**Kick-off: 300 mm wafer FOUP with 13 slots and door**

Chip plants that move thinned and bowed 300 mm wafers need a front opening unified pod that keeps them clean between tools and gives each twice the usual room. We plan 20,000 a year. Works cost should stay under 240 euros, tooling excluded.

It must fit existing equipment. Sizes are in mm, from the wafers' axis and the plane at the feet of the load port's pins.

- Port, SEMI E57: three round-ended pins, 12 across and 13 high, at ±115, 80 forward, and on the centre line, 120 rearward. Its clamps pull on the base with up to 100 N. It also reads sensing pads and a radio tag there.
- Port door, SEMI E62: pod door 365 x 307, centred 166.5 up, face 166 forward. Keys at ±129 turn 90 degrees with at most 1.7 N m.
- Hoist, SEMI E47.1: 142 square flange, top at 339.
- Wafers: 300 x 0.775, 128 g. Lowest underside at 44, pitch 20, each within 0.5. Robot blades are up to 210 wide.
- Purge nozzles, 20 across: outlets at ±88, 115 forward; inlets at ±72, 112 rearward.

Targets:

- Empty mass at most 6 kg; stocker bay 470 wide, 390 deep.
- The hoist connection holds twice the full weight. People also carry the pod by its sides, and one side must hold the full weight alone.
- At least 10 l/min of nitrogen through the shut pod from a 15 mbar supply.
- 1e5 to 1e9 ohms from wafers to port pins.
- Use at 15 to 40 °C, washing and drying up to 70 °C. No grease, paint or glue.
- A door offered upside down must not latch.
- Seals and filters can be replaced from outside or with the door off.

The designer's answer:

Sizes are in mm. Heights called z run up from the pod's underside, which lies 1.5 above the port's plane.

**What the pod has to carry**

1. *Loads.* At the mass limit the full pod weighs 6 + 13 × 0.128 = 7.7 kg, or 76 N. The hoist case is 152 N, the one-sided carry 76 N, and the clamps pull 100 N on the base.

**Level shelves in a deep box**

2. *Shelves on two separate supports.* Shelves moulded into the shell would save two pieces. The shell's core can only leave through the front, though. With 0.6 degrees of draft on each face, the top of a shelf 210 long would tilt by 210 × tan 0.6° = 2.2, against 0.5 allowed, or the shelf would have to grow 4.4 thicker along its length. Separate supports draw sideways, over about 43, and all their draft can go into the undersides.

3. *Shelves reach in to 118 from the axis.* That leaves 236 between the tips, 13 on each side of a 210 blade, and carries thinned wafers farther in than the standard's 250 would. Each wafer lies on four low pads.

4. *The door pushes the wafers onto upright rear stops.* Hooks over the rim would hold a wafer too, but the robot could not lift it straight up. A retainer on the door has two spring fingers per wafer, 1.6 thick and 7 wide, which push it 1.2 back. They bend 2.4 at 31 from their root: strain 1.5 × 1.6 × 2.4 / 31² = 0.6%.

**Cost and charge decide the plastics**

5. *Carbon-filled dissipative polycarbonate for the large pieces.* PEEK wears better but costs many times more per kilogram, so under the 240 euro aim it goes only into small pieces that slide, spring or meter: grooves, cams, detent leaves, retainer and poppets. Grooves and retainer use the dissipative grade. Charge runs from supports through shell and grooves to the pins.

**A door that pulls itself shut**

6. *Latch arms that rock.* The fingers touch the wafers while the door still stands 2.4 + 1.2 = 3.6 proud. A straight bolt with a 1.8 chamfer and 0.28 of play catches a door only 2.1 proud, so the port would have to push the rest. My arms run out 4 freely; then studs on their sides climb 2.4 in 4 of travel, and the tips move 2.65 across the door. They catch it at 2.65 + 1.8 + 0.28 = 4.7 proud and draw it home.

7. *One cam per key moves two arms by 9.* The tips stand 8 beyond the door's edge, and retract to 1 inside it. At their latched end the slots lie square to the radius, so a push on a tip cannot turn the cam. A lug ends the quarter turn at both ends, and a leaf spring clicks into a notch at each. The arms are acetal, to run dry on polycarbonate and PEEK.

8. *A rim limits the squeeze.* The gasket's lip stands 1.6 past the rim that stops on the frame's ledge. Latched, the door can hang 0.28 off that ledge, which still bends the lip by 1.3.

9. *A fin makes the door one way up.* It is 10 high and passes over the sill. Upside down it enters 4 and butts on the roof's edge, so the door stands 6 proud, beyond the 4.7 that the tips can catch.

**A stiff base within 6 kg**

10. *An open truss under the shell.* A solid plate as high as the outer ribs would weigh 123,000 mm² × 13 × 1.2 g/cm³ = 1.9 kg, almost a third of the budget. I use a 3.5 sheet with triangular windows, 13 high ribs and two 22 high cross beams. The clamps hook into two windows, each with a screw on either side.

11. *Three 90 degree grooves on the port's pins.* They give six contacts, which locate the pod without play. Their ears are clamped between plate and shell, and a floor rib backs each one over its pin.

**Hoist and hands**

12. *Flange on four roof bosses, 96 apart.* The double load puts 152 / 4 = 38 N on each screw on average; the door's weight makes the front pair carry more. Two keys let it fit one way round only.

13. *A handle on each side, with two feet on the base and a stem at the roof.* Handbooks ask for 30 or more behind a carrying handle; with less, a gloved hand gets no full hold and 7.7 kg can drop on someone's feet. A pod 426 wide would leave only 17 to 21. Mine is 447 wide, and the finger gap is at least 30 between z 117 and 216. That is 112 along the slanting grip, enough for a gloved hand about 100 broad; above, the gap closes toward the top. The bay allows 470, but a grip still farther out would have a longer lever to its feet; its middle is already 26.5 outside them. Carried by one side alone, the pod swings until its middle hangs under the hand. The 76 N then pull the grip almost straight outward, about 133 above the feet, and make 76 × 133 = 10,100 N mm there. Two cored legs of about 160 mm³ section modulus each would carry that at 10,100 / (2 × 160) = 32 MPa without the stem, about half of polycarbonate's strength; the stem, 273 above the feet, relieves them and takes up to 10,100 / 273 = 37 N. The coring's notches, repeated lifts and the foot screws are still to be worked out.

**Purge without opening the floor**

14. *One valve cartridge for both directions.* Turned over, an inlet becomes an outlet, so one set of tools serves four ports. A rubber grommet carries the cartridge, traps the filter and pulls out from below.

15. *Flow.* At 10 l/min each inlet passes 5: about 4 mbar in the filter and 2.5 in the valve. In and out together take about 13 of the 15 mbar, if the filter's rating holds for the 33 left open by its clamped rim. If it is for the full 37, they take 2 × (4 × (37/33)² + 2.5) = 15, and a freer filter is needed.

**Making 20,000 a year**

- Injection moulding for every plastic piece, large or small: the volume pays for tools, and ribs and bosses come free.
- Shell: walls 4 thick; core out through the front, slides for roof, floor and latch pockets. No screw hole enters the wafer room.
- Supports: cores draw between the shelves.
- Base plate, flange, handles: even ribs; bosses and grips cored.
- Door housing: flat tray, with slides for the tip slots.
- Gasket and grommets: moulded TPE without joints.
- Valve seat: cut from FKM sheet. Spring: coiled stainless wire.
- Bought: 22 thread-forming 4.2 screws (13, 16 and 25 long), four 37 mm PTFE filters at 5 l/min for 4 mbar, and a glass radio tag.

**Putting it together**

1. Slide both supports onto the shell's pegs from the front; heat-stake the front three on each side.
2. Lay grooves and tag into the base plate, snap in two sensing plugs, and fix the plate with twelve screws.
3. Put spring, poppet and seat into each valve body, stake the seat in, and press the valve into its grommet. From below, insert the filters, then the grommets.
4. Screw on the flange, then both handles.
5. Lay arms, cams and leaves into the door housing; press and snap the cover on.
6. Press in the gasket, stake the retainer, and latch the door into the frame.

**Check against the brief**

- Cost: not costed; material, moulding, bought parts and assembly must be summed before tools are ordered. Polycarbonate for the large pieces, one valve for both directions and snap or staked joints serve it.
- Port pins: places met. The grooves' apex is drawn 14.5 above the pins' feet; it sets every height and must be checked against the standard's pin profile. On plain ends of 6 radius it would have to be 13 − 6 + 6√2 = 15.5, or the pod would stand 1 too high.
- Purge nozzles: places met, sealing to be tested. Sensing pads and tag: provided, reading to be tested.
- Clamp pull: to be tested. I estimate 1.1 of bending at 100 N, against 1.5 of room above the port. This is the base's weak spot: creep under a long pull must still be added, and past 1.5 the ribs round the windows must grow.
- Door place, key places and 90 degree turn: met. Door size: missed, 365.8 x 307.8 over small centring pads that stand 0.4 beyond the door's 365 x 307 outline. They must move to the frame, or the buyer must agree; that is open.
- Key torque: to be tested. With 40 N along each arm, 2 × 40 × 8.1 mm per radian = 0.65 N m, plus about 0.15 for the detent, before friction.
- Flange: 142 square, top at 339, met. The centring cone and notches are approximate and must be checked against the standard before tooling.
- Wafer heights: 44 and 20 pitch as drawn; the 0.5 is to be tested on mouldings, at 40 °C too: 17 K of warming alone lifts the top wafer by about 284 × 65e-6 × 17 = 0.3.
- Blades: met, 236 between the shelf tips and 218 between the rear stops. The pod does not suit lines with the standard's widest blades.
- Thinned wafers: sag, and buckling under the door's fingers, to be worked out for the thinnest wafer, which the buyer must name, and tested.
- Mass: estimated 5.4 kg, to be tested.
- Bay: met, 447 x 350.
- Double hoist load: to be tested.
- One-sided carry: the finger gap is at least 30 over 112 of grip. Strength, also with the pod swinging from one hand, and the hold with gloves are to be tested.
- Purge flow: to be tested. Much more than 10 l/min needs the door off.
- Resistance, use at 15 to 40 °C and washing at 70 °C: to be tested. No grease, paint or glue: met.
- Upside-down door: met, 6 proud against 4.7.
- Replacement: met; grommets, valves and filters from below, gasket with the door off.
- Door stiffness stays open at its 20 thickness. I estimate 0.7 of bow at 10 mbar; even if all of it reached the lip, 1.6 − 0.28 − 0.7 = 0.6 of squeeze would remain, but only 0.3 at the supply's full 15 mbar, if the outlets block. Should the lip leak then, the door needs stiffer ribs. A 20 N pull on a key may lift the cover by 0.3. Both are to be tested.

design.py (build123d, millimetres) builds the pieces and their assembly, and ends with product, the parts list, where each made piece names the folder of its shop programs. Its other words: bodies: what moves as one, the first standing still; joins: how the copies of a body hold; joints: a tree, each at 0 in the pose drawn; after: joints that move first; holds_by: the pair that keeps a setting, or hand, or load; stops: copies that meet at the end of a range; followers: pushed along until they touch; springs: their two ends; order: each copy with the way it comes from, and how far; show: about six seconds of the product at work; comes_out: pulls right out; prop: only held or worked on; pushed: stays until it is moved on; bends: pressed aside as the other moves; yearly: how many are made in a year; spec: the ratings, loads, sizes and flows of such a product; turn: leaves its place by turning. Part 1 of 2:

FILE: design.py
"""300 mm wafer FOUP with 13 slots."""
from functools import cache
from itertools import product as every
from math import atan2, copysign, cos, degrees, hypot, radians, sin, sqrt, tan

from build123d import *


DRAFT, FINE_DRAFT = 1, 0.6  # degrees; the smaller on core pins and long polished faces
FINE = tan(radians(FINE_DRAFT))
PLAY = 0.2
RIB = 2.5
CUT = Mode.SUBTRACT
SIDES = (-1, 1)
PILOT, CLEAR, BOSS_D, HEAD_ROOM, LAND = 3.8, 4.5, 11, 9, 3  # for 4.2 thread-forming screws; LAND lies under the head
SPIGOT_D, SPIGOT_H = 7, 1.2  # locates a piece in the mouth of a screw boss

# SEMI E57 coupling and E1.9 wafer places; the origin is on the wafers' axis
DATUM = -1.5  # plane of the load port pins' feet
PINS = [(-115, -80), (115, -80), (0, 120)]
APEX = DATUM + 14.5
WAFER_D, WAFER_T, PITCH, SLOTS = 300, 0.775, 20, 13  # every second one of the standard's 25 places
LEVELS = [DATUM + 44 + PITCH * k for k in range(SLOTS)]

# SEMI E62 door; in door pieces y is up and z runs outward from the frame's ledge
FACE_Y, DOOR_Z = -166, DATUM + 166.5
DOOR_W, DOOR_H, DOOR_T, DOOR_R = 365, 307, 20, 20
KEY_X, KEY_SLOT, KEY_DEPTH, KEY_TURN = 129, (5.3, 14), 10, 90
REGISTER, REGISTER_D, REGISTER_DEPTH = (70, 105), 9.5, 12
FIN_Y, FIN_H = -141, 10  # passes over the sill, but butts on the roof if the door is upside down
DOOR_OUT = 208
LEDGE_Y = FACE_Y + DOOR_T

# Shell
WALL, EDGE_R = 4, 10
PLAN, PLAN_R = [(179, LEDGE_Y - 2), (168, -72), (166, 78), (78, 170)], 40  # right half, front to rear
ROOF_Z, SILL_Z, FLOOR_Z, RAMP, RAMP_R = 307, 16.5, 24.5, (-106, -88), 16
FRAME_W, FRAME_H, FRAME_R, FRAME_Z, FRAME_GAP, FRAME_T = 390, 326, 29, 4, 1, 3.6
LEDGE_IN, LEDGE_STEP = 5.5, 4
ROOF_RIB_T, ROOF_RIB_Z, ROOF_RIB_L = 3, (296, 316), 329
PEDESTAL, PEDESTAL_Z, GUSSET_Y = 48, 324, 16
ROOF_SCREWS = [(i * PEDESTAL, j * PEDESTAL) for i in SIDES for j in SIDES]
DRAINS, DRAIN_W = [(s * PEDESTAL, 35) for s in SIDES], 12  # gaps in the pedestal's wall, at its low end

# Wafer supports
SUPPORT_T, SUPPORT_Z, POST_X = 2.5, (36, 292), 161.5
SHELF_TIP, SHELF_FRONT, SHELF_T = 118, -116, 2.2
PAD_Y, PAD_W, PAD_H, GUIDE_X, GUIDE_FRONT = 62, 6, 0.5, WAFER_D / 2 + 1.5, -45
BEAD_Y, BEAD_R = -95, 1.5  # keeps a wafer in the open pod
STOP_ANGLE, STOP_GAP, WING_L = 50, 0.8, 10  # rear stops, upright so that a wafer lifts straight off: angle from the back, room round a wafer as it is set down
SETBACK = STOP_GAP / cos(radians(STOP_ANGLE))  # how far the door pushes a wafer, onto the stops
SEATS, PEG_Z = [(166.4, -114.5), (121, 106)], [LEVELS[k] + PITCH / 2 for k in (1, 6, 10)]  # front and rear lugs of the shell
PEG_D, PEG_HEAD = 3, (5.6, 1.5)

# Base plate
BASE_T, BASE_RIB_Z, RAIL_W = 3.5, 13, 14
BASE_PLAN = [(201, -161), (201, 87), (104, 184)]
FENCE_Y, TRUSS_X, BAYS, GUSSET_AT, FORK_HOLE_X = -137, 145, (-80, -26, 28), (180, -114), 174
GROOVE_L, GROOVE_IN, GROOVE_T, EAR, EAR_W, EAR_Z, EAR_T = 55, 11, 2.5, (-15, 26), 14, 11, 3
GROOVE_W = 2 * APEX + 7
SIDE_SCREW, CLAMP_WINDOWS, CLAMP_WINDOW, BEAM_Z = (134, 17), [(0, 0), (0, -96)], (34, 22), 22
BASE_DRAINS = [(-85, 0), (85, 0), *[(0, y) for y in (-125, -52, -22.5, 23.5)]]
INFO_PADS, INFO_D, INFO_HEAD = [(-58, 150), (-34, 156), (34, 156), (58, 150)], 10, (13, 1.5)
TAG_AT, TAG_Z, TAG_D, TAG_L = (0, 156), 3, 3.85, 23

# Robotic flange: the square is that of SEMI E47.1; cone and notches are approximate
FLANGE_W, FLANGE_Z, FLANGE_T, FLANGE_RIM, FLANGE_SINK = 142, DATUM + 339, 3, 7, 3.7
FIELD_IN, FIELD_Z, RING_D = 3.5, FLANGE_Z - 1, 56  # the top is sunk between its border and the ring round the cone
CONE_D, CONE_H, FLANGE_CORNER, FLANGE_NOTCH, FLANGE_RIBS = 35, 12.5, 10, 7, (-39, -15, 15, 39)
NOTCHES = [(0, 0), (90, 0), (180, 0), (270, 0), (0, -28), (90, 50), (270, -28)]  # side and offset: position, then orientation notches

# Handle: rows of z, x, y and the half axes of a level ellipse
FOOT_X, FOOT_Y, FOOT_Z = 184, (-13, 48), 33
STEM_AT, STEM_Z, STEM_CAP, STEM_BOSS = (173.5, -68), (294, 306), 4.5, 9.6
HEAD_X, HEAD_Z = 189, 257
GRIP = [*[(z, FOOT_X, FOOT_Y[0], 7.5, 10) for z in (FOOT_Z, 41, 49, 57, 66)], (80, 187, -10, 8, 11),  # the front leg runs into the grip
        (93, 193, 1, 8, 13), (106, 200.5, 18, 8, 15), (117, 206, 30, 9, 16), (129, 209, 35, 10.5, 18), (144, 210.5, 34, 12.5, 22),  # 30 for the fingers from z 117 to 216
        (158, 210.5, 28.5, 13, 23), (172, 210.5, 21, 13, 24), (186, 210.5, 12, 13, 25), (201, 210.5, 2, 13, 26), (216, 210, -9, 12.5, 29),
        (228, 206.5, -14, 13, 25), (240, 200, -18, 13.5, 24), (250, 193, -24, 14.5, 27), (HEAD_Z, HEAD_X, -30, 17, 32)]
REAR_LEG = [*[(z, x, FOOT_Y[1], a, b) for z, x, _, a, b in GRIP[:5]], *[(z, x, y, 7.4, 9.5) for (z, x, *_), y in zip(GRIP[5:], (45, 40, 36, 33))]]
FORK = [(103, 199, 22, 7.5, 26), (114, 204.5, 28.5, 8.5, 17.5)]
STEM = [(HEAD_Z + 1, HEAD_X, -64, 7, 11), (263, HEAD_X - 1, -64, 8, 14), (269, 182, -64, 9, 17), (277, 177, -65, 7.5, 15), (284, 175.5, -67, 7, 11.5),
        *[(z, 175.5, STEM_AT[1], 7, 10) for z in (291, 297, 302, 306, STEM_Z[1] + STEM_CAP)]]
THUMB_REST = [(11, 4.5, 4, 1.5), (4, 1.5, 12, 2), (-10, 0, 17.5, 2), (-35, 0, 19.5, 2), (-62, 0.5, 15, 2), (-74, 2, 9, 2), (-79, 3, 3, 1.5)]  # y, rise, half axes
LATTICE_Z, LEG_RIBS, STEM_RIBS, NECK_Z = (140, 172, *range(206, 256, 7)), (45, 64, 78, 91, FORK[0][0]), (HEAD_Z, 268, 276, 286, STEM_Z[1]), 124

# Door housing and cover
FLOOR, BACK, COVER_T = 4.2, 1.2, 2.5  # heights of the floor's two faces; the cover's thickness
COVER_Z = DOOR_T - COVER_T
RIM, DOOR_WALL = 1.6, 2.6
SEAL_IN, SEAL_FOOT, SEAL_BEAD_Z, LIP = (5.6, 11), 3.2, 2.7, 1.6  # gasket groove, from the door's edge; the free lip stands LIP past the rim
CHANNEL, CHANNEL_Z = (78, 272), 8  # takes the wafers' front edges and the bent fingers
HOOK_W, HOOK_Z, CATCH_IN, HOOKS_X, HOOKS_Y = 10, 8.5, 4.2, (-93, -25, 25, 93), (-93, -39, 39, 93)
EDGE_PADS, EDGE_PAD_H = (304, 250), 0.4
DOOR_RIBS = (56, 81)  # upright
POSTS, POST_D, POST_HEAD = [(0, LEVELS[k] + PITCH / 2 - DOOR_Z) for k in (0, 4, 7, 11)], 4, (8, 1.5)
FINGER_T, FINGER_W, FINGER_X, FINGER_PRELOAD = 1.6, 7, (8, 39), 2.4  # retainer fingers: root and contact
VEE_L, VEE_DEPTH, VEE_R, VEE_LEAN = 7, 2, 20, 19  # a finger's V is crowned, and lies tangent to the wafer once it is bent
FINGER_Z = sqrt((WAFER_D / 2) ** 2 - FINGER_X[1] ** 2) + LEDGE_Y - SETBACK + WAFER_T * VEE_DEPTH / FINGER_W - FINGER_PRELOAD  # the V's root, free
FINGER_BACK = [(FINGER_X[0], CHANNEL_Z), (FINGER_X[1] + VEE_L / 2, FINGER_Z + 1)]

# Latch
CAM_R, CAM_Z, CAM_T, HUB_D, HUB_BORE = 38, 13, 3, 26, 22
LUG_R, LUG_W, LUG_STOP = CAM_R + 3, 5, (3.5, 8)
PIN_R, PIN_D, THROW, TIP_OUT, TIP_RAMP = 28, 5, 9, 8, (3, 1.8)
ARM_W, ARM_T, ARM_Z, GUIDE_Y = 16, 3.2, 9.6, (45, 128)
GUIDES = [(i * KEY_X, j * y) for i in SIDES for j in SIDES for y in GUIDE_Y]
TIP_SLOT, POCKET = (6.7, 13.2), (6.2, 13.2)  # heights of the door's edge slots and of the frame's pockets
RIDER_D, RIDER_L, RIDER_Y, RIDER_Z = 3, 4, 148.8, ARM_Z + ARM_T / 2  # two studs behind each tip ride in a track between housing and cover
TRACK_RISE, TRACK_RUN, TRACK_LAND = 2.4, 4, 1
TRACKS = [Pos(i * KEY_X, 0) * Rot(0, 0, a) * Pos(s * (ARM_W + RIDER_L) / 2, 0) for i in SIDES for a in (0, 180) for s in SIDES]
TIES = [(i * x, j * y) for i in SIDES for j in SIDES for x, y in (*every((KEY_X - 18, KEY_X + 18), GUIDE_Y[:1]), *every(DOOR_RIBS[1:], GUIDE_Y))]
TIE_D, TIE_L, TIE_FIT = 8, 5, 0.1  # the cover's press-fit posts: four round each cam take the key's pull, the rest stiffen the door
LEAF_X, LEAF_SPAN, LEAF_T, LEAF_Z, LEAF_PRELOAD = CAM_R + 1.5, 70, 1.6, 9.5, 1
NOSE_R, NOSE_DROP, NOTCH_FLANK = 6, 4, 30

# Purge ports: outlets in front, inlets behind. 15 mbar drives about 13 l/min through valves and filters, with 7.5 mbar in the pod
OUTLETS, INLETS = [(-88, -115), (88, -115)], [(-72, 112), (72, 112)]
PORTS = OUTLETS + INLETS
PORT_D, PORT_BORE, GRILLE_D, NOSE_D, NOZZLE_BORE = 38, 33, 21, 21, 12
FILTER_D, FILTER_Z, FILTER_T, PLENUM = 37, 15.2, 0.5, 1.5  # the plenum lets gas reach the whole filter
VALVE_D, VALVE_H, SEAT_D, SEAT_T, SEAT_RING, GAS_D = 30, 8.5, 27, 1.5, 0.6, 18
RUBBER_FIT, SEAT_FIT, GROMMET_FIT = 0.6, 0.3, 0.8  # interference of the rubber parts
GROMMET_ROOM, GROMMET_BEAD_Z = 0.8, 8  # the grommet has room to bulge beside its bead
VALVE_Z = FILTER_Z - PLENUM - VALVE_H - SEAT_RING
DISC_D, DISC_T, SPRING_L, LIFT, STEM_D = 20.5, 1.3, 3.7, 1.2, 2.4
SPRING_D, SPRING_WIRE, SPRING_COILS, SPRING_FREE = 7, 0.2, 3, 7.5

FRAME = Pos(0, LEDGE_Y, DOOR_Z) * Rot(90, 0, 0)
DOOR_WAY = Vector(0, DOOR_OUT, DOOR_Z - DOOR_H / 2 - TIP_OUT)
DOOR = Pos(-DOOR_WAY) * FRAME
GROOVES = [Rot(0, 0, degrees(atan2(y, x))) * Pos(hypot(x, y) - GROOVE_IN, 0) for x, y in PINS]
EARS = [tuple((g * Pos(EAR[0], s * EAR[1])).position)[:2] for g in GROOVES for s in SIDES]
SIDE_SCREWS = [(s * SIDE_SCREW[0], SIDE_SCREW[1]) for s in SIDES]
CLAMP_SCREWS = [(s * EAR[1], y) for s in SIDES for _, y in CLAMP_WINDOWS]
WING = Rot(0, 0, 90 - STOP_ANGLE) * Pos(WAFER_D / 2 + STOP_GAP, 0)  # on the right rear stop's face, x pointing away from the wafer
FEET = [(s * FOOT_X, y) for s in SIDES for y in FOOT_Y]
VALVES = [Pos(x, y, VALVE_Z + VALVE_H) * Rot(180, 0, 0) for x, y in OUTLETS] + [Pos(x, y, VALVE_Z + SEAT_RING) for x, y in INLETS]
# Cover hooks, on the door's edge with x pointing inward: four a side and one a corner
HOOKS = ([Pos(x, s * DOOR_H / 2) * Rot(0, 0, -90 * s) for s in SIDES for x in HOOKS_X]
         + [Pos(s * DOOR_W / 2, y) * Rot(0, 0, 90 + 90 * s) for s in SIDES for y in HOOKS_Y]
         + [Pos(i * (DOOR_W / 2 - DOOR_R), j * (DOOR_H / 2 - DOOR_R)) * Rot(0, 0, degrees(atan2(-j, -i))) * Pos(-DOOR_R, 0) for i in SIDES for j in SIDES])


def drafted(profile, z0, z1, mode=Mode.ADD, draft=DRAFT):
    """Extrudes a sketch from height z0 to z1, narrowing by the draft."""
    with BuildPart(mode=Mode.PRIVATE) as feature:
        extrude(profile.sketch, abs(z1 - z0), dir=(0, 0, 1), taper=draft)
    add(Pos(0, 0, z0) * (feature.part if z1 > z0 else feature.part.mirror(Plane.XY)), mode=mode)


def post(d, z0, z1, mode=Mode.ADD, draft=DRAFT):
    """A round boss or cored hole, d across at z0."""
    with BuildSketch() as profile:
        Circle(d / 2)
    drafted(profile, z0, z1, mode, draft)


def pad(length, width, z0, z1, mode=Mode.ADD, draft=DRAFT, r=0):
    """A rib, pad or pocket, length by width at z0."""
    with BuildSketch() as profile:
        RectangleRounded(length, width, r) if r else Rectangle(length, width)
    drafted(profile, z0, z1, mode, draft)


def prism(plane, corners, width, mode=Mode.ADD):
    """A polygon on a plane, extruded evenly to both sides."""
    with BuildPart(mode=Mode.PRIVATE) as feature:
        with BuildSketch(plane):
            Polygon(*corners, align=None)
        extrude(amount=width / 2, both=True)
    add(feature.part, mode=mode)


def screw_boss(root, end, bottom):
    """A boss with a blind pilot hole; its mouth is relieved, and takes a spigot."""
    post(BOSS_D, root, end)
    post(PILOT, end, bottom, CUT, FINE_DRAFT)
    post(SPIGOT_D + 0.1, end, end + copysign(SPIGOT_H + 0.3, root - end), CUT)


def stake(d, root, seat, head, staked):
    """A post through a piece that ends at seat: with its head, or as moulded."""
    (head_d, head_t), way = head, copysign(1, seat - root)
    post(d, root, seat, draft=0)
    if staked:
        post(head_d, seat, seat + way * head_t)
    else:
        post(d, seat, seat + way * head_t * (head_d / d) ** 2, draft=FINE_DRAFT)


def door_layer(inset, z0, z1, mode=Mode.ADD, draft=DRAFT):
    """The door's outline, set in from its edge."""
    pad(DOOR_W - 2 * inset, DOOR_H - 2 * inset, z0, z1, mode, draft, DOOR_R - inset)


def plan(half, inset):
    """A symmetric outline seen from above, rounded behind its front corners."""
    with BuildSketch() as outline:
        Polygon(*half, *[(-x, y) for x, y in half[::-1]], align=None)
        if inset:
            offset(amount=-inset, kind=Kind.INTERSECTION)
        fillet(outline.vertices().sort_by(Axis.Y)[2:], PLAN_R - inset)
    return outline


@cache
def hull(inset):
    """The shell's body behind the frame: its outside at 0, the wafer room at WALL."""
    front, rear = LEDGE_Y - 10, PLAN[-1][1] + 10
    ramp = [y - inset / 5 for y in RAMP]
    with BuildPart() as body:
        with BuildSketch(Plane.YZ) as side:
            Polygon((front, SILL_Z + inset), (ramp[0], SILL_Z + inset + (ramp[0] - front) * FINE), (ramp[1], FLOOR_Z + inset),
                    (rear, FLOOR_Z + inset + (rear - ramp[1]) * FINE), (rear, ROOF_Z - inset - (rear - front) * FINE), (front, ROOF_Z - inset), align=None)
            fillet(side.vertices().filter_by_position(Axis.X, front + 1, 0), RAMP_R)
        extrude(amount=FRAME_W, both=True)
        drafted(plan([(PLAN[0][0], PLAN[0][1] - inset), *PLAN[1:]], inset), 0, FRAME_H, Mode.INTERSECT, 0)
        walls = [f for f in body.faces() if abs(f.normal_at().Z) < 1e-6 and f.normal_at().Y > -0.9]
        fillet([e for f in walls for e in f.edges() if abs(e.tangent_at().Z) < 0.9], EDGE_R - inset)
    return body.part


@cache
def shell_room():
    """The wafer room and the door's recess."""
    with BuildPart() as room:
        add(hull(WALL))
        with Locations(FRAME):
            door_layer(-FRAME_GAP, DOOR_T + 1, 0)
            door_layer(LEDGE_IN, 0, -LEDGE_STEP)
    return room.part


def roof_rib(length, z0, z1, r):
    with BuildPart(mode=Mode.PRIVATE) as rib:
        pad(length, ROOF_RIB_T, z0, z1)
        fillet(rib.edges().filter_by(Axis.Y).group_by(Axis.Z)[-1], r)
    add(rib.part)


def support_plan(depth):
    """Seen from above, all that lies between the pod's middle and this depth in the right support's plate."""
    with BuildSketch() as outline:
        Polygon((0, SHELF_FRONT + FINE * POST_X), (POST_X + depth, SHELF_FRONT - FINE * depth), (GUIDE_X + depth, GUIDE_FRONT), (GUIDE_X + depth, WAFER_D), (0, WAFER_D), align=None)
        with Locations(WING * Pos(depth, WING_L)):
            Rectangle(WAFER_D, WAFER_D, align=Align.MAX, mode=Mode.INTERSECT)
    return outline


@cache
def make_right_support():
    """Thirteen shelves on a plate that guides the wafers' sides and turns in behind them; a wafer lies on two low pads of each."""
    width, (front, rear) = POST_X - SHELF_TIP, SEATS
    under, drop = -PAD_H - SHELF_T, 2 * FINE * width  # the top is level, the underside has the draft of both
    with BuildPart() as shelf:
        prism(Plane.XZ, [(SHELF_TIP, -PAD_H), (SHELF_TIP, under), (POST_X, under - drop), (POST_X, -PAD_H)], -2 * SHELF_FRONT)
        fillet(shelf.edges().filter_by(Axis.Z).group_by(Axis.X)[0].sort_by(Axis.Y)[0], 8)
        with Locations([(SHELF_TIP + width / 2, s * PAD_Y) for s in SIDES]):
            pad(width - 1, PAD_W, -PAD_H, 0, draft=60)
        with BuildSketch(Plane((SHELF_TIP, BEAD_Y, -PAD_H), (1, 0, 0), (0, 1, 0))):
            Polygon((0.5, 0), (width, 0), (width, BEAD_R + drop / 2), (2, BEAD_R), (0.5, 0.3), align=None)
        revolve(axis=Axis((0, BEAD_Y, -PAD_H), (1, 0, 0)))
        drafted(support_plan(SUPPORT_T / 2), -PITCH, PITCH, Mode.INTERSECT, 0)
    with BuildPart() as support:
        drafted(support_plan(SUPPORT_T), *SUPPORT_Z, draft=0)
        drafted(support_plan(0), *SUPPORT_Z, CUT, 0)
        with Locations([(0, 0, z) for z in LEVELS]):
            add(shelf.part)
        # The front post and three rear tabs sit on the shell's pegs; the middle holes set the height
        with Locations(Pos(0, front[1] - SUPPORT_T / 2, sum(SUPPORT_Z) / 2) * Rot(0, 90, 0)):
            pad(SUPPORT_Z[1] - SUPPORT_Z[0] - 2, SUPPORT_T + 0.1, POST_X - 1, front[0] + PEG_D + PLAY, draft=FINE_DRAFT, r=0.8)
        with Locations([Pos(rear[0], rear[1] - SUPPORT_T / 2, z) * Rot(0, 90, 0) for z in PEG_Z]):
            pad(12, SUPPORT_T + 0.4, -10.5, 5, draft=2 * FINE_DRAFT)
        for z, play in zip(PEG_Z, (3 * PLAY, PLAY, 3 * PLAY)):
            with Locations([Pos(x, y, z) * Rot(90, 0, 0) for x, y in SEATS]):
                post(PEG_D + play, -PLAY, SUPPORT_T + PLAY, CUT, 0)
    return support.part


def make_left_support():
    return make_right_support().mirror(Plane.YZ)


def make_shell(staked=True):
    front, rear = [[Pos(s * x, y, z) * Rot(90, 0, 90 - 90 * s) for s in SIDES for z in PEG_Z] for x, y in SEATS]
    with BuildPart() as lugs:  # seats and pegs for the supports; the front pegs are heat-staked
        with Locations([place * Pos(2.3, 0) for place in front + rear]):
            pad(9, 4.3, -45, 0, draft=FINE_DRAFT)
        add(hull(WALL / 2), mode=Mode.INTERSECT)
        with Locations(rear):
            post(PEG_D, 0, SUPPORT_T + 2, draft=FINE_DRAFT)
        with Locations(front):
            stake(PEG_D, 0, SUPPORT_T, PEG_HEAD, staked)
    with BuildPart() as pedestal:  # the roof falls to the rear, and wash water leaves by the drains
        pad(2 * PEDESTAL + WALL, 2 * PEDESTAL + WALL, ROOF_Z - WALL, PEDESTAL_Z - 0.5)
        pad(2 * PEDESTAL - RIB, 2 * PEDESTAL - RIB, PEDESTAL_Z, ROOF_Z - WALL, CUT)
        with Locations(DRAINS):
            pad(2 * WALL, DRAIN_W, PEDESTAL_Z, ROOF_Z - WALL, CUT)
    with BuildPart() as port:
        post(PORT_D + 5.5, FLOOR_Z + 3, BASE_T + 0.5)
        post(PORT_D, BASE_T, FILTER_Z + FILTER_T, CUT, 0.5)
        post(PORT_D + 2.5, BASE_T, BASE_T + 3, CUT, 30)
        post(PORT_BORE, FILTER_Z, FLOOR_Z + 3, CUT)
    with BuildPart() as shell:
        add(hull(0))
        # Door frame: front lip, collar and the stepped ledge that the gasket seals on
        lip, door, collar = (FRAME_W, FRAME_H, FRAME_R, FRAME_Z + FRAME_H / 2 - DOOR_Z), (DOOR_W, DOOR_H, DOOR_R, 0), -FRAME_GAP - FRAME_T
        for z, (w, h, r, up), inset in ((DOOR_T, lip, 0), (DOOR_T - 3, lip, 0.1), (DOOR_T - FRAME_T, door, collar), (-FRAME_T, door, collar + 0.4),
                                        (-LEDGE_STEP - FRAME_T, door, LEDGE_IN - 2), (-LEDGE_STEP - WALL, door, DOOR_R - 2)):
            with BuildSketch(Plane(FRAME * Pos(0, up, z))):
                RectangleRounded(w - 2 * inset, h - 2 * inset, r - inset)
        loft(ruled=True)
        # Roof ribs, and the gusseted pedestal of the robotic flange
        with Locations((0, LEDGE_Y + ROOF_RIB_T / 2)):
            roof_rib(DOOR_W + 4, ROOF_Z - 7, FRAME_Z + FRAME_H + 1, FRAME_R + 1)
        with Locations((0, -PEDESTAL), (0, PEDESTAL)):
            roof_rib(ROOF_RIB_L, *ROOF_RIB_Z, 15)
        with PolarLocations(119, 2, 45, 180):
            roof_rib(100, ROOF_RIB_Z[0], ROOF_RIB_Z[1] - 1, 12)
        add(pedestal.part)
        with Locations([Rot(0, 0, a) * Pos(PEDESTAL, s * GUSSET_Y, ROOF_Z - 3) for a in (0, 180) for s in SIDES]):
            add(Solid.make_wedge(44, 18, ROOF_RIB_T, 0, 0.35, 1, ROOF_RIB_T - 0.35, Plane.XZ.offset(-ROOF_RIB_T / 2)))
        with Locations(ROOF_SCREWS):
            screw_boss(ROOF_Z - WALL, PEDESTAL_Z, ROOF_Z)
        for s in SIDES:  # brackets for the handles' stems
            with Locations((s * (STEM_AT[0] - 6), STEM_AT[1])):
                pad(14, WALL, *STEM_Z)
            with Locations((s * STEM_AT[0], STEM_AT[1])):
                post(STEM_BOSS, *STEM_Z)
                post(PILOT, *STEM_Z[::-1], CUT, FINE_DRAFT)
        # Floor bosses; their screw holes are blind
        with Locations(EARS + SIDE_SCREWS):
            screw_boss(FLOOR_Z + 3, EAR_Z + EAR_T, FLOOR_Z + 0.5)
        with Locations(CLAMP_SCREWS):
            screw_boss(FLOOR_Z + 3, EAR_Z, FLOOR_Z - 2)
        with Locations([g * Pos(GROOVE_IN, 0) for g in GROOVES]):  # ribs that bear on the grooves right over the port's pins
            pad(16, 3, FLOOR_Z + 3, APEX + GROOVE_T)
        with Locations(PORTS):
            add(port.part)
        with BuildSketch() as grille:
            Circle(GRILLE_D / 2)
            Rectangle(PORT_D, 1.6, mode=CUT)
            Rectangle(1.6, PORT_D, mode=CUT)
        with Locations(PORTS):
            drafted(grille, FILTER_Z, FLOOR_Z + 8, CUT)
        add(shell_room(), mode=CUT)
        add(lugs.part)
        # Latch pockets
        with Locations([(s * KEY_X, LEDGE_Y - sum(POCKET) / 2) for s in SIDES]):
            for s in SIDES:
                pad(ARM_W + 3, POCKET[1] - POCKET[0], DOOR_Z + s * (DOOR_H / 2 + TIP_OUT), DOOR_Z + s * DOOR_H / 2, CUT)
    return shell.part


def make_base_plate():
    """One flat underside serves as the conveyor rails and sensing pads of SEMI E47.1, two windows as its retaining features"""
    fence = [(BASE_PLAN[0][0], FENCE_Y - RAIL_W), *BASE_PLAN[1:]]
    span, bay, truss_l = BASE_PLAN[0][0] - RAIL_W - 1 - TRUSS_X, BAYS[1] - BAYS[0], 258
    with BuildPart() as plate:
        drafted(plan(BASE_PLAN, 0), 0, BASE_T)
        fillet(plate.edges().filter_by(lambda e: e.length < 2 * BASE_T).sort_by(Axis.Y)[:2], 9)
        with Locations((0, BASE_PLAN[0][1])):  # set back under the door frame
            pad(2 * KEY_X + 58, 40, BASE_T, 0, CUT, r=5)
        drafted(plan(fence, RAIL_W), BASE_T, BASE_RIB_Z)
        drafted(plan(fence, RAIL_W + RIB), BASE_RIB_Z, BASE_T, CUT)
        for s in SIDES:  # truss between each rail and the middle
            mid = s * (TRUSS_X + span / 2)
            first, second = [Pos(mid, y + bay / 2) for y in BAYS[:2]]
            with Locations((s * TRUSS_X, FENCE_Y + 0.5 + truss_l / 2)):
                pad(RIB, truss_l, BASE_T, BASE_RIB_Z)
            with Locations([(mid, y) for y in BAYS[:2]]):
                pad(span, RIB, BASE_T, BASE_RIB_Z)
            with Locations([place * Rot(0, 0, -s * degrees(atan2(bay, span))) for place in (first, second)]):
                pad(hypot(span, bay) - 1, RIB, BASE_T, BASE_RIB_Z)
            with Locations((s * GUSSET_AT[0], GUSSET_AT[1])):
                pad(13, RIB, BASE_T, FLOOR_Z)
            with BuildSketch() as window:
                Polygon(*[(-s * 16, -23), (s * 13, -23), (-s * 16, 16)][::s], align=None)
            with Locations(first, first * Rot(0, 0, 180), second):
                drafted(window, BASE_T, 0, CUT)
            with Locations((s * FORK_HOLE_X, BAYS[2])):  # fork-lift pin hole
                post(12, BASE_T, 0, CUT)
        # The load port's clamps hook over the edges of two windows, which are boxed in by ribs and screwed to the shell
        with Locations([(0, y) for y in BAYS[1:]]):
            pad(2 * TRUSS_X, RIB, BASE_T, BEAM_Z)
        with Locations([(s * EAR[1], (FENCE_Y + 1 + EARS[-1][1]) / 2) for s in SIDES]):
            pad(RIB, EARS[-1][1] - FENCE_Y - 1, BASE_T, EAR_Z)
        with Locations(CLAMP_WINDOWS):
            pad(*CLAMP_WINDOW, BASE_T, 0, CUT, r=5)
            with GridLocations(0, CLAMP_WINDOW[1] + 16, 1, 2):
                pad(2 * EAR[1], RIB, BASE_T, EAR_Z)
        with Locations(BASE_DRAINS):
            pad(20, 3.5, BASE_T, 0, CUT, r=1.5)
        # Hollow columns under the handles' feet, and cups for the screw heads
        for places, top, bore in ((FEET, FOOT_Z, HEAD_ROOM + 4), (EARS + CLAMP_SCREWS, EAR_Z, HEAD_ROOM), (SIDE_SCREWS, EAR_Z + EAR_T, HEAD_ROOM)):
            with Locations(places):
                post(bore + 2 * RIB, BASE_T, top)
                post(bore, 0, top - LAND, CUT)
                post(CLEAR, top - LAND, top, CUT, 0)
        with Locations(GROOVES):
            pad(GROOVE_L + 3 * PLAY, GROOVE_W + 3 * PLAY, BASE_T, 0, CUT)
        with Locations(PORTS):  # grommet, valve and filter come out through these holes
            post(PORT_D + 2, BASE_T, 0, CUT)
        with Locations([(x, FENCE_Y) for x, _ in OUTLETS]):
            pad(PORT_BORE, 4 * RIB, BASE_RIB_Z, BASE_T, CUT)
        with Locations(INFO_PADS):
            post(INFO_D + 2 * RIB, BASE_T, BASE_RIB_Z)
            post(INFO_D, 0, BASE_RIB_Z, CUT, FINE_DRAFT)
            post(INFO_HEAD[0] + 2 * PLAY, 0, INFO_HEAD[1], CUT)
        with Locations(TAG_AT):  # sheath of the tag; the shell's floor shuts it
            post(TAG_D + 2 * RIB, BASE_T, TAG_Z + TAG_L)
            post(TAG_D + 0.9, TAG_Z + TAG_L, TAG_Z, CUT, FINE_DRAFT)
    return plate.part


def make_coupling_groove():
    """90 degree V for a 12 mm pin of SEMI E57, clamped by its ears between base plate and shell, whose bosses locate it"""
    back, reach, top = GROOVE_W / 2, EAR[1] + EAR_W, EAR_Z + EAR_T
    with BuildPart() as ears:
        half = [(back + 0.1, 0), (back + 0.3, EAR_Z), (reach, EAR_Z), (reach, top)]
        prism(Plane.YZ, [*half, *[(-y, z) for y, z in half[::-1]]], 2 * EAR_W)
        pad(EAR_W + 0.4, 2 * EAR[1] + EAR_W, 0, top, Mode.INTERSECT, r=6)
        pad(EAR_W - 2 * RIB, GROOVE_W - 4, top, 0, CUT)
    with BuildPart() as groove:
        pad(GROOVE_L, GROOVE_W, 0, APEX + GROOVE_T)
        prism(Plane.YZ, [(-back - 1, 0), (back + 1, 0), (0, back + 1)], GROOVE_L + 2, Mode.INTERSECT)
        with Locations((EAR[0], 0)):
            add(ears.part)
        with BuildPart(mode=CUT):
            prism(Plane.YZ, [(-APEX, 0), (APEX, 0), (0, APEX)], GROOVE_L)
            pad(GROOVE_L - 2 * GROOVE_T, GROOVE_W, 0, APEX + 1, Mode.INTERSECT)
        with Locations([(EAR[0], s * EAR[1]) for s in SIDES]):
            post(SPIGOT_D, top, top + SPIGOT_H)
            post(CLEAR, EAR_Z, top + SPIGOT_H, CUT, 0)
    return groove.part


def make_info_plug():
    """Snaps into an info pad hole, flush with the underside"""
    leg, catch, (head_d, head_t) = INFO_D / 2 - 0.5, BASE_RIB_Z + 0.1, INFO_HEAD
    with BuildPart() as plug:
        post(head_d, 0, head_t)
        with PolarLocations(leg, 2):
            prism(Plane.XZ, [(0, head_t), (0.1, catch), (0.8, catch), (0.8, catch + 0.4), (0, catch + 2.4), (-1, catch + 2.4), (-1.2, head_t)], 3)
        with PolarLocations(leg + 1.5, 2):
            pad(3, 3.4, 0, head_t, CUT, 0)
    return plug.part


def flange_outline(inset):
    with BuildSketch() as outline:
        Rectangle(FLANGE_W - 2 * inset, FLANGE_W - 2 * inset)
        chamfer(outline.vertices(), FLANGE_CORNER - 0.6 * inset)
        with Locations([Rot(0, 0, side) * Pos(FLANGE_W / 2, y) for side, y in NOTCHES]):
            Rectangle(FLANGE_NOTCH + 2 * inset, FLANGE_NOTCH + 2 * inset, rotation=45, mode=CUT)
    return outline


def make_robotic_flange():
    half, under = FLANGE_W / 2, FIELD_Z - FLANGE_T
    with BuildSketch() as field:  # it drains through the notches
        Rectangle(FLANGE_W - 2 * FIELD_IN, FLANGE_W - 2 * FIELD_IN)
        chamfer(field.vertices(), FLANGE_CORNER - 2)
        Circle(RING_D / 2, mode=CUT)
    with BuildPart() as flange:
        drafted(flange_outline(0), FLANGE_Z, FLANGE_Z - FLANGE_RIM)
        drafted(flange_outline(FLANGE_T), FLANGE_Z - FLANGE_RIM, under, CUT)
        with Locations([Rot(0, 0, a) * Pos((half + PEDESTAL - 1) / 2, y) for a in range(0, 360, 90) for y in FLANGE_RIBS]):
            pad(half - PEDESTAL - 1, 1.8, under, FLANGE_Z - FLANGE_RIM)
        pad(2 * PEDESTAL + RIB, 2 * PEDESTAL + RIB, under, PEDESTAL_Z)
        pad(2 * PEDESTAL - RIB, 2 * PEDESTAL - RIB, PEDESTAL_Z, under, CUT)
        with Locations(DRAINS):  # keys that enter the drains, so that it fits one way round only
            pad(2, DRAIN_W - 2, PEDESTAL_Z + 1, PEDESTAL_Z - 4)
        drafted(field, FLANGE_Z, FIELD_Z, CUT)
        post(CONE_D, under, FLANGE_Z - CONE_H - 1.5, draft=45)  # centring cone for the hoist
        post(CONE_D, FLANGE_Z, FLANGE_Z - CONE_H - 1, CUT, 45)
        post(CONE_D - 2 * CONE_H, FLANGE_Z, under - CONE_H, CUT, 0)
        with Locations(ROOF_SCREWS):
            post(HEAD_ROOM + 5, under, FLANGE_Z - FLANGE_RIM)
            post(BOSS_D, under, PEDESTAL_Z)
            post(SPIGOT_D, PEDESTAL_Z, PEDESTAL_Z - SPIGOT_H)
            post(HEAD_ROOM, FLANGE_Z, FLANGE_Z - FLANGE_SINK, CUT)
            post(CLEAR, FLANGE_Z, PEDESTAL_Z - SPIGOT_H, CUT, 0)
    return flange.part


def limb(rows):
    """A smooth bar through level ellipses."""
    return Solid.make_loft([Wire([Edge.make_ellipse(b, a, Plane((x, y, z), (0, 1, 0), (0, 0, 1)), 90, 450)]) for z, x, y, a, b in rows])


def row_at(rows, z):
    """The row at height z, between the given ones."""
    low, high = next(pair for pair in zip(rows, rows[1:]) if z <= pair[1][0])
    return [u + (v - u) * (z - low[0]) / (high[0] - low[0]) for u, v in zip(low, high)]


def cells(rows, heights, columns, web=False):
    """Drafted pockets between ribs: from the hidden side to the outer wall, or from both sides to a middle web."""
    for (z0, z1), (u0, u1), s in every(zip(heights, heights[1:]), columns, SIDES if web else (-1,)):
        low, high, floor, mouth = row_at(rows, z0 + RIB), row_at(rows, z1), [], []
        for (z, x, y, a, b), u, dy, dz in ((low, u0, -1, -1), (low, u1, 1, -1), (high, u1, 1, 1), (high, u0, -1, 1)):
            lean = (high[2] - low[2] + u * (high[4] - low[4])) / (high[0] - low[0])
            depth = 1.5 * s if web else a * sqrt(1 - (max(-u0, u1) * (1 - RIB / b)) ** 2) - RIB
            floor.append((x + depth, y + u * (b - RIB), z))
            mouth.append((x + 18 * s, y + u * (b - RIB) + 0.45 * dy + 0.3 * dz * lean, z + 0.3 * dz))
        yield Solid.make_loft([Wire.make_polygon(floor), Wire.make_polygon(mouth)], ruled=True)


@cache
def make_right_handle():
    lattice, channel = [(0.41 * k - 0.13, 0.41 * k + 0.13) for k in range(-2, 3)], [(-0.8, 0.8)]
    with BuildPart() as handle:
        add(limb(GRIP))
        add(limb(REAR_LEG))
        add(Solid.make_loft([Wire([Edge.make_ellipse(a, b, Plane((HEAD_X, y, HEAD_Z + z), (-1, 0, 0), (0, 1, 0)))]) for y, z, a, b in THUMB_REST]))
        add(limb(STEM))
        add(list(cells(GRIP, LATTICE_Z, lattice, web=True)), mode=CUT)
        # Coring on the side toward the shell
        add([*cells(FORK, [z for z, *_ in FORK], channel), *cells(GRIP, (FORK[1][0], NECK_Z), channel),
             *cells(GRIP, (NECK_Z, LATTICE_Z[0]), lattice), *cells(STEM, STEM_RIBS, channel)], mode=CUT)
        for leg in (GRIP, REAR_LEG):
            add([*cells(leg, (FOOT_Z, LEG_RIBS[0]), [(-1, -0.55), (0.55, 1)]), *cells(leg, LEG_RIBS, channel)], mode=CUT)
        with Locations((FOOT_X, FOOT_Y[1] + REAR_LEG[3][4], REAR_LEG[3][0])):  # gate pad
            Box(2.5, 1.4, 6)
        with Locations(FEET[2:]):
            post(PILOT, FOOT_Z, FOOT_Z + 11.5, CUT, FINE_DRAFT)
        with Locations(STEM_AT):
            post(CLEAR, STEM_Z[1] - 1, STEM[-1][0], CUT, 0)
    return handle.part


def make_left_handle():
    return make_right_handle().mirror(Plane.YZ)


def catch_windows():
    """Windows under the housing's catches; they lie outside the seal."""
    with BuildPart() as windows:
        with Locations([h * Pos(CATCH_IN - 0.7, 0) for h in HOOKS]):
            pad(2, HOOK_W, 0, HOOK_Z + 0.1)
    return windows.part


def under_track(lift):
    """Outline of what lies under the path of a latch arm's studs, offset by lift: a level run, a ramp and a land."""
    crest, z = RIDER_Y - TRACK_LAND - lift * tan(atan2(TRACK_RISE, TRACK_RUN) / 2), RIDER_Z + lift
    start, end = GUIDE_Y[1] + 1, DOOR_H / 2 - RIM
    return [(start, FLOOR), (end, FLOOR), (end, z), (crest, z), (crest - TRACK_RUN, z - TRACK_RISE), (start, z - TRACK_RISE)]


def make_door_housing(staked=True):
    """A tray whose floor, unbroken inside the seal, shuts the latches off from the wafers."""
    across, high = [size + 2 * EDGE_PAD_H - 2.4 for size in (DOOR_W, DOOR_H)]
    side_pads = [place * Rot(0, 0, 90) for place in GridLocations(across, EDGE_PADS[1], 2, 2)]
    with BuildPart() as housing:
        door_layer(0, DOOR_T, 0)
        with Locations(*GridLocations(EDGE_PADS[0], high, 2, 2), (0, -high / 2), *side_pads):  # pads that lead the door into the frame and centre it
            pad(12, 2.4, DOOR_T, 10)
            pad(11.6, 2, 10, 7, draft=15)
        door_layer(RIM, DOOR_T, COVER_Z, CUT)
        door_layer(DOOR_WALL, COVER_Z, FLOOR + 2.3, CUT)
        door_layer(SEAL_IN[1] + RIB, FLOOR + 2.3, FLOOR, CUT)
        door_layer(2.2, 0, BACK, CUT)  # leaves a rim that stops on the frame's ledge
        with BuildPart(mode=CUT):
            door_layer(SEAL_IN[0], BACK, FLOOR, draft=0)
            door_layer(SEAL_IN[1], BACK, FLOOR, CUT, 0)
        for y in GUIDE_Y:  # ribs that keep the door flat; their notches guide the arms and let them rock
            with GridLocations(0, 2 * y, 1, 2):
                pad(DOOR_W - 2 * RIM - 1, RIB, FLOOR, COVER_Z)
            with GridLocations(2 * KEY_X, 2 * y, 2, 2):
                pad(ARM_W + 0.8, 6, COVER_Z, ARM_Z - 0.3 - TRACK_RISE * y / RIDER_Y, CUT)
        with Locations([(s * x, 0) for s in SIDES for x in DOOR_RIBS]):
            pad(RIB, DOOR_H - 2 * RIM - 1, FLOOR, COVER_Z)
        with Locations(TRACKS):  # ramps that lift the tips once they are in their pockets
            prism(Plane.YZ, under_track(-RIDER_D / 2), RIDER_L - 1)
        with Locations(TIES):
            post(TIE_D + 2 * RIB, FLOOR, COVER_Z)
            post(TIE_D, COVER_Z, COVER_Z - TIE_L, CUT, 0)
            post(TIE_D, COVER_Z - TIE_L, FLOOR, CUT)
        with Locations((0, FIN_Y)):
            pad(40, 2.2, BACK, -FIN_H)
        pad(CHANNEL[0] + 5, CHANNEL[1] + 5, FLOOR, CHANNEL_Z + 3, draft=10, r=9)
        pad(*CHANNEL, BACK, CHANNEL_Z, CUT, 10, 6.5)
        with GridLocations(0.6 * CHANNEL[0], 0, 2, 1):  # ribs that back the cover
            pad(2, CHANNEL[1] - 10, CHANNEL_Z + 3, COVER_Z)
        with Locations(POSTS):  # heat-staked over the retainer
            stake(POST_D, CHANNEL_Z, CHANNEL_Z - FINGER_T, POST_HEAD, staked)
        with GridLocations(2 * KEY_X, 0, 2, 1):  # cam spigots
            post(HUB_BORE - 2 * PLAY, FLOOR, FLOOR + 3.5)
            post(HUB_BORE - 4.5, FLOOR + 3.5, FLOOR, CUT)
        with Locations([Pos(i * KEY_X, 0) * Rot(0, 0, j * KEY_TURN / 2) * Pos(LUG_R, j * ((LUG_W + LUG_STOP[1]) / 2 - 0.1)) for i in SIDES for j in SIDES]):
            pad(*LUG_STOP, FLOOR, COVER_Z)  # stops for the cams' lugs
        with Locations([(i * KEY_X - LEAF_X, j * LEAF_SPAN / 2) for i in SIDES for j in SIDES]):  # forks of the detent leaves
            pad(9, RIB, FLOOR, COVER_Z)
            pad(LEAF_T + 0.8, 6, COVER_Z, LEAF_Z, CUT)
        with GridLocations(2 * KEY_X, DOOR_H, 2, 2):  # slots for the latch tips
            pad(ARM_W + 0.6, 10, *TIP_SLOT, CUT, 0)
        with Locations([h * Pos(CATCH_IN - 1.25, 0) for h in HOOKS]):  # catches for the cover's hooks
            pad(2.5, HOOK_W - 1, HOOK_Z + 0.1, HOOK_Z + 2.6)
        add(catch_windows(), mode=CUT)
    return housing.part


def make_door_cover():
    leg, barb = CATCH_IN + 0.3, CATCH_IN - 0.5
    diagonal = degrees(atan2(REGISTER[1], REGISTER[0]))
    with BuildPart() as cover:
        door_layer(RIM + PLAY, COVER_Z, DOOR_T)
        with Locations(TRACKS):  # ramps that lower the tips before they leave their pockets
            with Locations((0, RIDER_Y - THROW / 2)):
                pad(1.6, THROW + 3, COVER_Z, ARM_Z)
            prism(Plane.YZ, under_track(RIDER_D / 2 + PLAY), RIDER_L, CUT)
        with Locations(TIES):
            post(TIE_D + TIE_FIT, COVER_Z, COVER_Z - TIE_L + 1, draft=0)
            post(TIE_D + TIE_FIT, COVER_Z - TIE_L + 1, COVER_Z - TIE_L, draft=15)
            post(TIE_D - 2.5, COVER_Z - TIE_L, COVER_Z, CUT)
        with Locations(HOOKS):
            pad(2 * leg, HOOK_W + 1, COVER_Z, DOOR_T, CUT, 0)
            prism(Plane.XZ, [(leg, COVER_Z), (leg - 0.1, HOOK_Z), (barb, HOOK_Z), (barb, HOOK_Z - 0.3), (leg + 0.1, HOOK_Z - 1.8),
                             (leg + 1.1, HOOK_Z - 1.8), (leg + 1.25, COVER_Z)], HOOK_W - 2)
        with GridLocations(2 * KEY_X, 0, 2, 1):  # key slots, and collars round the cams' hubs
            post(HUB_D + 4, COVER_Z, CAM_Z + CAM_T + PLAY)
            post(HUB_D + 2 * PLAY, CAM_Z + CAM_T, COVER_Z, CUT)
            pad(*KEY_SLOT, COVER_Z, DOOR_T, CUT, 0)
        for s, slot in ((1, 0.1), (-1, 3)):  # blind hole and slot for the 9 mm registration pins
            with Locations(Pos(s * REGISTER[0], s * REGISTER[1]) * Rot(0, 0, diagonal)):
                for d, z0, z1, mode, draft in ((REGISTER_D + 4, COVER_Z, DOOR_T - REGISTER_DEPTH - 2, Mode.ADD, DRAFT),
                                               (REGISTER_D, DOOR_T, DOOR_T - REGISTER_DEPTH, CUT, DRAFT), (REGISTER_D + 2.5, DOOR_T, DOOR_T - 1.5, CUT, 45)):
                    with BuildSketch(mode=Mode.PRIVATE) as socket:
                        SlotCenterToCenter(slot, d)
                    drafted(socket, z0, z1, mode, draft)
        with Locations(GUIDES):  # tongues that keep the arms down
            pad(ARM_W - 2, 1.6, COVER_Z, ARM_Z + ARM_T + PLAY)
    return cover.part


def make_cam():
    """A quarter turn draws two arms in; latched, their pins stand at the dead centre of the slots"""
    inner, flank = PIN_R - THROW, radians(NOTCH_FLANK)
    root, rise = CAM_R - NOSE_DROP + NOSE_R - NOSE_R / cos(flank), 10 * tan(flank)
    top, socket_z = COVER_Z - PLAY, DOOR_T - KEY_DEPTH
    with BuildSketch() as disc:
        Circle(CAM_R)
        with PolarLocations(root, 2, 180, 2 * KEY_TURN):  # V notches that centre the key slot at both ends of the turn
            Polygon((0, 0), (rise, -10), (rise, 10), align=None, mode=CUT)
        with PolarLocations(LUG_R - 1, 1, KEY_TURN / 2):  # lug that ends the turn on the housing's stops
            Rectangle(6, LUG_W)
        for s in SIDES:
            with BuildLine(mode=Mode.PRIVATE) as track:
                TangentArc((0, s * PIN_R), (-s * inner, 0), tangent=(-s, 0))
            SlotArc(track.edge(), PIN_D + 2 * PLAY, mode=CUT)
    with BuildPart() as cam:
        drafted(disc, CAM_Z, CAM_Z + CAM_T, draft=0)
        post(HUB_D, CAM_Z, FLOOR + PLAY)
        post(HUB_BORE, FLOOR + PLAY, CAM_Z, CUT)
        post(HUB_D, CAM_Z + CAM_T, top)
        post(HUB_BORE, top, CAM_Z + CAM_T, CUT)
        pad(KEY_SLOT[0] + 4.5, KEY_SLOT[1] + 4, CAM_Z, socket_z - 2, r=2.5)
        pad(KEY_SLOT[0] + 0.2, KEY_SLOT[1] + 0.2, CAM_Z + CAM_T, socket_z, CUT)
        pad(KEY_SLOT[0] + 1.8, KEY_SLOT[1] + 1.8, CAM_Z + CAM_T, CAM_Z + CAM_T - 1, CUT, 45)  # lead-in for the key
    return cam.part


def make_latch_arm():
    """Drawn latched, from the cam's axis. Its tip runs freely into the frame; then its studs climb their track, and the tip draws the door onto the gasket."""
    tip, heel, top = DOOR_H / 2 + TIP_OUT, PIN_R - 5, ARM_Z + ARM_T
    with BuildPart() as arm:
        with Locations((0, (tip + heel) / 2)):
            pad(ARM_W, tip - heel, ARM_Z, top, r=3)
        prism(Plane.YZ, [(tip - TIP_RAMP[0], top), (tip, top - TIP_RAMP[1]), (tip, top)], ARM_W, CUT)
        with Locations((0, RIDER_Y, RIDER_Z)):
            Cylinder(RIDER_D / 2, ARM_W + 2 * RIDER_L, rotation=(0, 90, 0))
        with Locations((0, PIN_R)):
            post(PIN_D, top, COVER_Z - 0.5, draft=0)
            post(2, ARM_Z, top + 1, CUT)
    return arm.part


def make_detent_leaf():
    """Drawn free. It lies in two forks, and its nose presses into the notches of the cam's rim"""
    nose = LEAF_X - CAM_R + NOSE_DROP + LEAF_PRELOAD
    with BuildSketch() as profile:
        Rectangle(LEAF_T, LEAF_SPAN + 6)
        with GridLocations(0, LEAF_SPAN + 6, 1, 2):
            Rectangle(4.5, LEAF_T)
        with Locations((nose - NOSE_R, 0)):
            Circle(NOSE_R)
            Circle(NOSE_R - LEAF_T, mode=CUT)
        with Locations((-LEAF_T / 2, 0)):
            Rectangle(NOSE_R, 3 * NOSE_R, align=(Align.MAX, Align.CENTER), mode=CUT)
    with BuildPart() as leaf:
        drafted(profile, LEAF_Z, COVER_Z - PLAY, draft=0.5)
    return leaf.part


def make_gasket():
    """A beaded foot, squeezed into the housing's groove, and a lip that leans outward"""
    a, b = SEAL_IN[0] - RUBBER_FIT / 2, SEAL_IN[1] + RUBBER_FIT / 2
    mid = a + SEAL_FOOT
    with BuildSketch() as edge:
        RectangleRounded(DOOR_W, DOOR_H, DOOR_R)
    with BuildPart() as gasket:
        with BuildSketch(Plane.XZ.shift_origin((-DOOR_W / 2, 0, 0))):
            Polygon((a, FLOOR), (a, BACK), (3.2, 0.3 - LIP), (3.2, -LIP), (3.8, -LIP), (a + 1.1, BACK), (mid, BACK), (b, SEAL_BEAD_Z), (mid, FLOOR), align=None)
        sweep(path=edge.wire())
    return gasket.part


def make_wafer_retainer():
    """Two spring fingers a wafer, each ending in a V that presses it onto the rear stops with about 1 N"""
    t, half, ((root, top), (end, back)) = FINGER_T, FINGER_W / 2, FINGER_BACK
    heights = [z + WAFER_T / 2 - DOOR_Z for z in LEVELS]
    with BuildPart() as spool:
        with BuildSketch():
            Polygon((0, -half), (VEE_R + VEE_DEPTH, -half), (VEE_R, 0), (VEE_R + VEE_DEPTH, half), (0, half), align=None)
        revolve(axis=Axis.Y)
    with BuildPart() as finger:
        knee = back + VEE_L * (top - back) / (end - root)
        prism(Plane.XZ, [(end - VEE_L, knee), (end - VEE_L, back - 5), (end, back - 5), (end, back)], FINGER_W)
        with Locations((FINGER_X[1] + VEE_R * sin(radians(VEE_LEAN)), 0, FINGER_Z + VEE_R * cos(radians(VEE_LEAN)))):
            add(spool.part, mode=Mode.INTERSECT)
        prism(Plane.XZ, [(root, top), (root, top - t), (end, back - t), (end, back)], FINGER_W)
    with BuildPart() as retainer:
        with Locations((0, heights[SLOTS // 2])):
            pad(2 * root, PITCH * (SLOTS - 1) + 12, top - t, top, draft=0)
        with Locations([Pos(0, y) * Rot(0, 0, a) for y in heights for a in (0, 180)]):
            add(finger.part)
        with Locations(POSTS):
            post(POST_D + 2 * PLAY, CHANNEL_Z, CHANNEL_Z - t, CUT, 0)
    return retainer.part


def make_grommet():
    """Sits on the port's purge nozzle and carries a valve. Its bead seals in the floor boss, its top on the filter's rim"""
    body, bead, bore = PORT_D / 2 - GROMMET_ROOM, (PORT_D + GROMMET_FIT) / 2, (VALVE_D - GROMMET_FIT) / 2
    z, top = GROMMET_BEAD_Z, FILTER_Z + FILTER_T
    with BuildPart() as grommet:
        with BuildSketch(Plane.XZ):
            Polygon((NOZZLE_BORE / 2, 0), (NOSE_D / 2, 0), (NOSE_D / 2, 2), (body - 0.1, 2), (body, z - 1.5), (bead, z), (bead, z + 0.5), (body, z + 2.5), (body - 0.1, top),
                    (PORT_BORE / 2, top), (bore + 0.1, top - 3), (bore, VALVE_Z), (NOZZLE_BORE / 2 - 0.1, VALVE_Z), align=None)
        revolve()
        with Locations((bead - 0.95, 0, z - 1)):  # gate pad
            Box(2, 2.5, 2)
    return grommet.part


def make_valve_body(staked=True):
    """Check valve cartridge: seat down it is an inlet, seat up an outlet"""
    web = SEAT_T + DISC_T + SPRING_L
    rim_bore, rim_h = (SEAT_D - 1.4, SEAT_RING) if staked else (SEAT_D, 1)
    with BuildPart() as body:
        post(VALVE_D, 0, VALVE_H, draft=FINE_DRAFT)
        post(SEAT_D + 2, 0, -rim_h)  # rim, heat-staked over the seat
        post(rim_bore, -rim_h, 0, CUT, 0)
        post(SEAT_D, 0, SEAT_T, CUT)
        post(SEAT_D - 1, SEAT_T, web, CUT)
        post(SEAT_D - 1, VALVE_H, web + 1.3, CUT)
        post(5, web, SEAT_T + DISC_T + LIFT)
        post(STEM_D + 0.5, 0, VALVE_H, CUT, FINE_DRAFT)
        with PolarLocations(7, 6):
            post(5, web, VALVE_H, CUT, 0)
    return body.part


def make_valve_seat():
    """Rubber washer that the poppet seals on"""
    with BuildPart() as seat:
        post(SEAT_D + SEAT_FIT, 0, SEAT_T, draft=0)
        post(GAS_D, 0, SEAT_T, CUT, 0)
    return seat.part


def make_poppet():
    """Its narrow rim seals on the seat, and about 2 mbar lifts it against its spring"""
    with BuildPart() as poppet:
        post(DISC_D, SEAT_T + DISC_T, SEAT_T)
        post(DISC_D - 0.8, SEAT_T, SEAT_T + 0.3, CUT, 45)
        post(STEM_D, SEAT_T + DISC_T, VALVE_H - LIFT - 0.3, draft=0.5)
    return poppet.part


def make_round(d, height, bore=0):
    with BuildPart() as piece:
        post(d, 0, height, draft=0)
        if bore:
            post(bore, 0, height, CUT, 0)
    return piece.part


def make_screw(length):
    with BuildPart() as screw:
        with BuildSketch(Plane.XZ):
            Polygon((0, -length), (0.4, -length), (2.1, 3.36 - length), (2.1, 0), (4, 0), (4, 2), (2.6, 3.5), (0, 3.5), align=None)
        revolve()
    return screw.part


def copies(name, count):
    return [f"{name}-{k + 1}" for k in range(count)]


def made(name, material, finish="#2b2b2d plastic", **words):
    return {name: {"folder": name.lower().replace(" ", "_"), "material": material, "finish": finish, **words}}


def at(place, x=0, y=0, z=0):
    return list((place * Pos(x, y, z)).position)

UP, DOWN, OUT, IN = [0, 0, 1], [0, 0, -1], [0, -1, 0], [0, 1, 0]
KEYS = {"left key": -KEY_X, "right key": KEY_X}
ARMS = [(x, s) for x in KEYS.values() for s in (1, -1)]
UNLATCHED, LATCHED, SHUT = dict.fromkeys(KEYS, KEY_TURN), dict.fromkeys(KEYS, 0), DOOR_WAY.length
ROCK = degrees(atan2(TRACK_RISE, RIDER_Y - PIN_R))
VALVE_WAYS = [DOWN] * len(OUTLETS) + [UP] * len(INLETS)

product = {
    "name": "300 mm wafer FOUP, 13 slots, with door",
    "yearly": 20000,
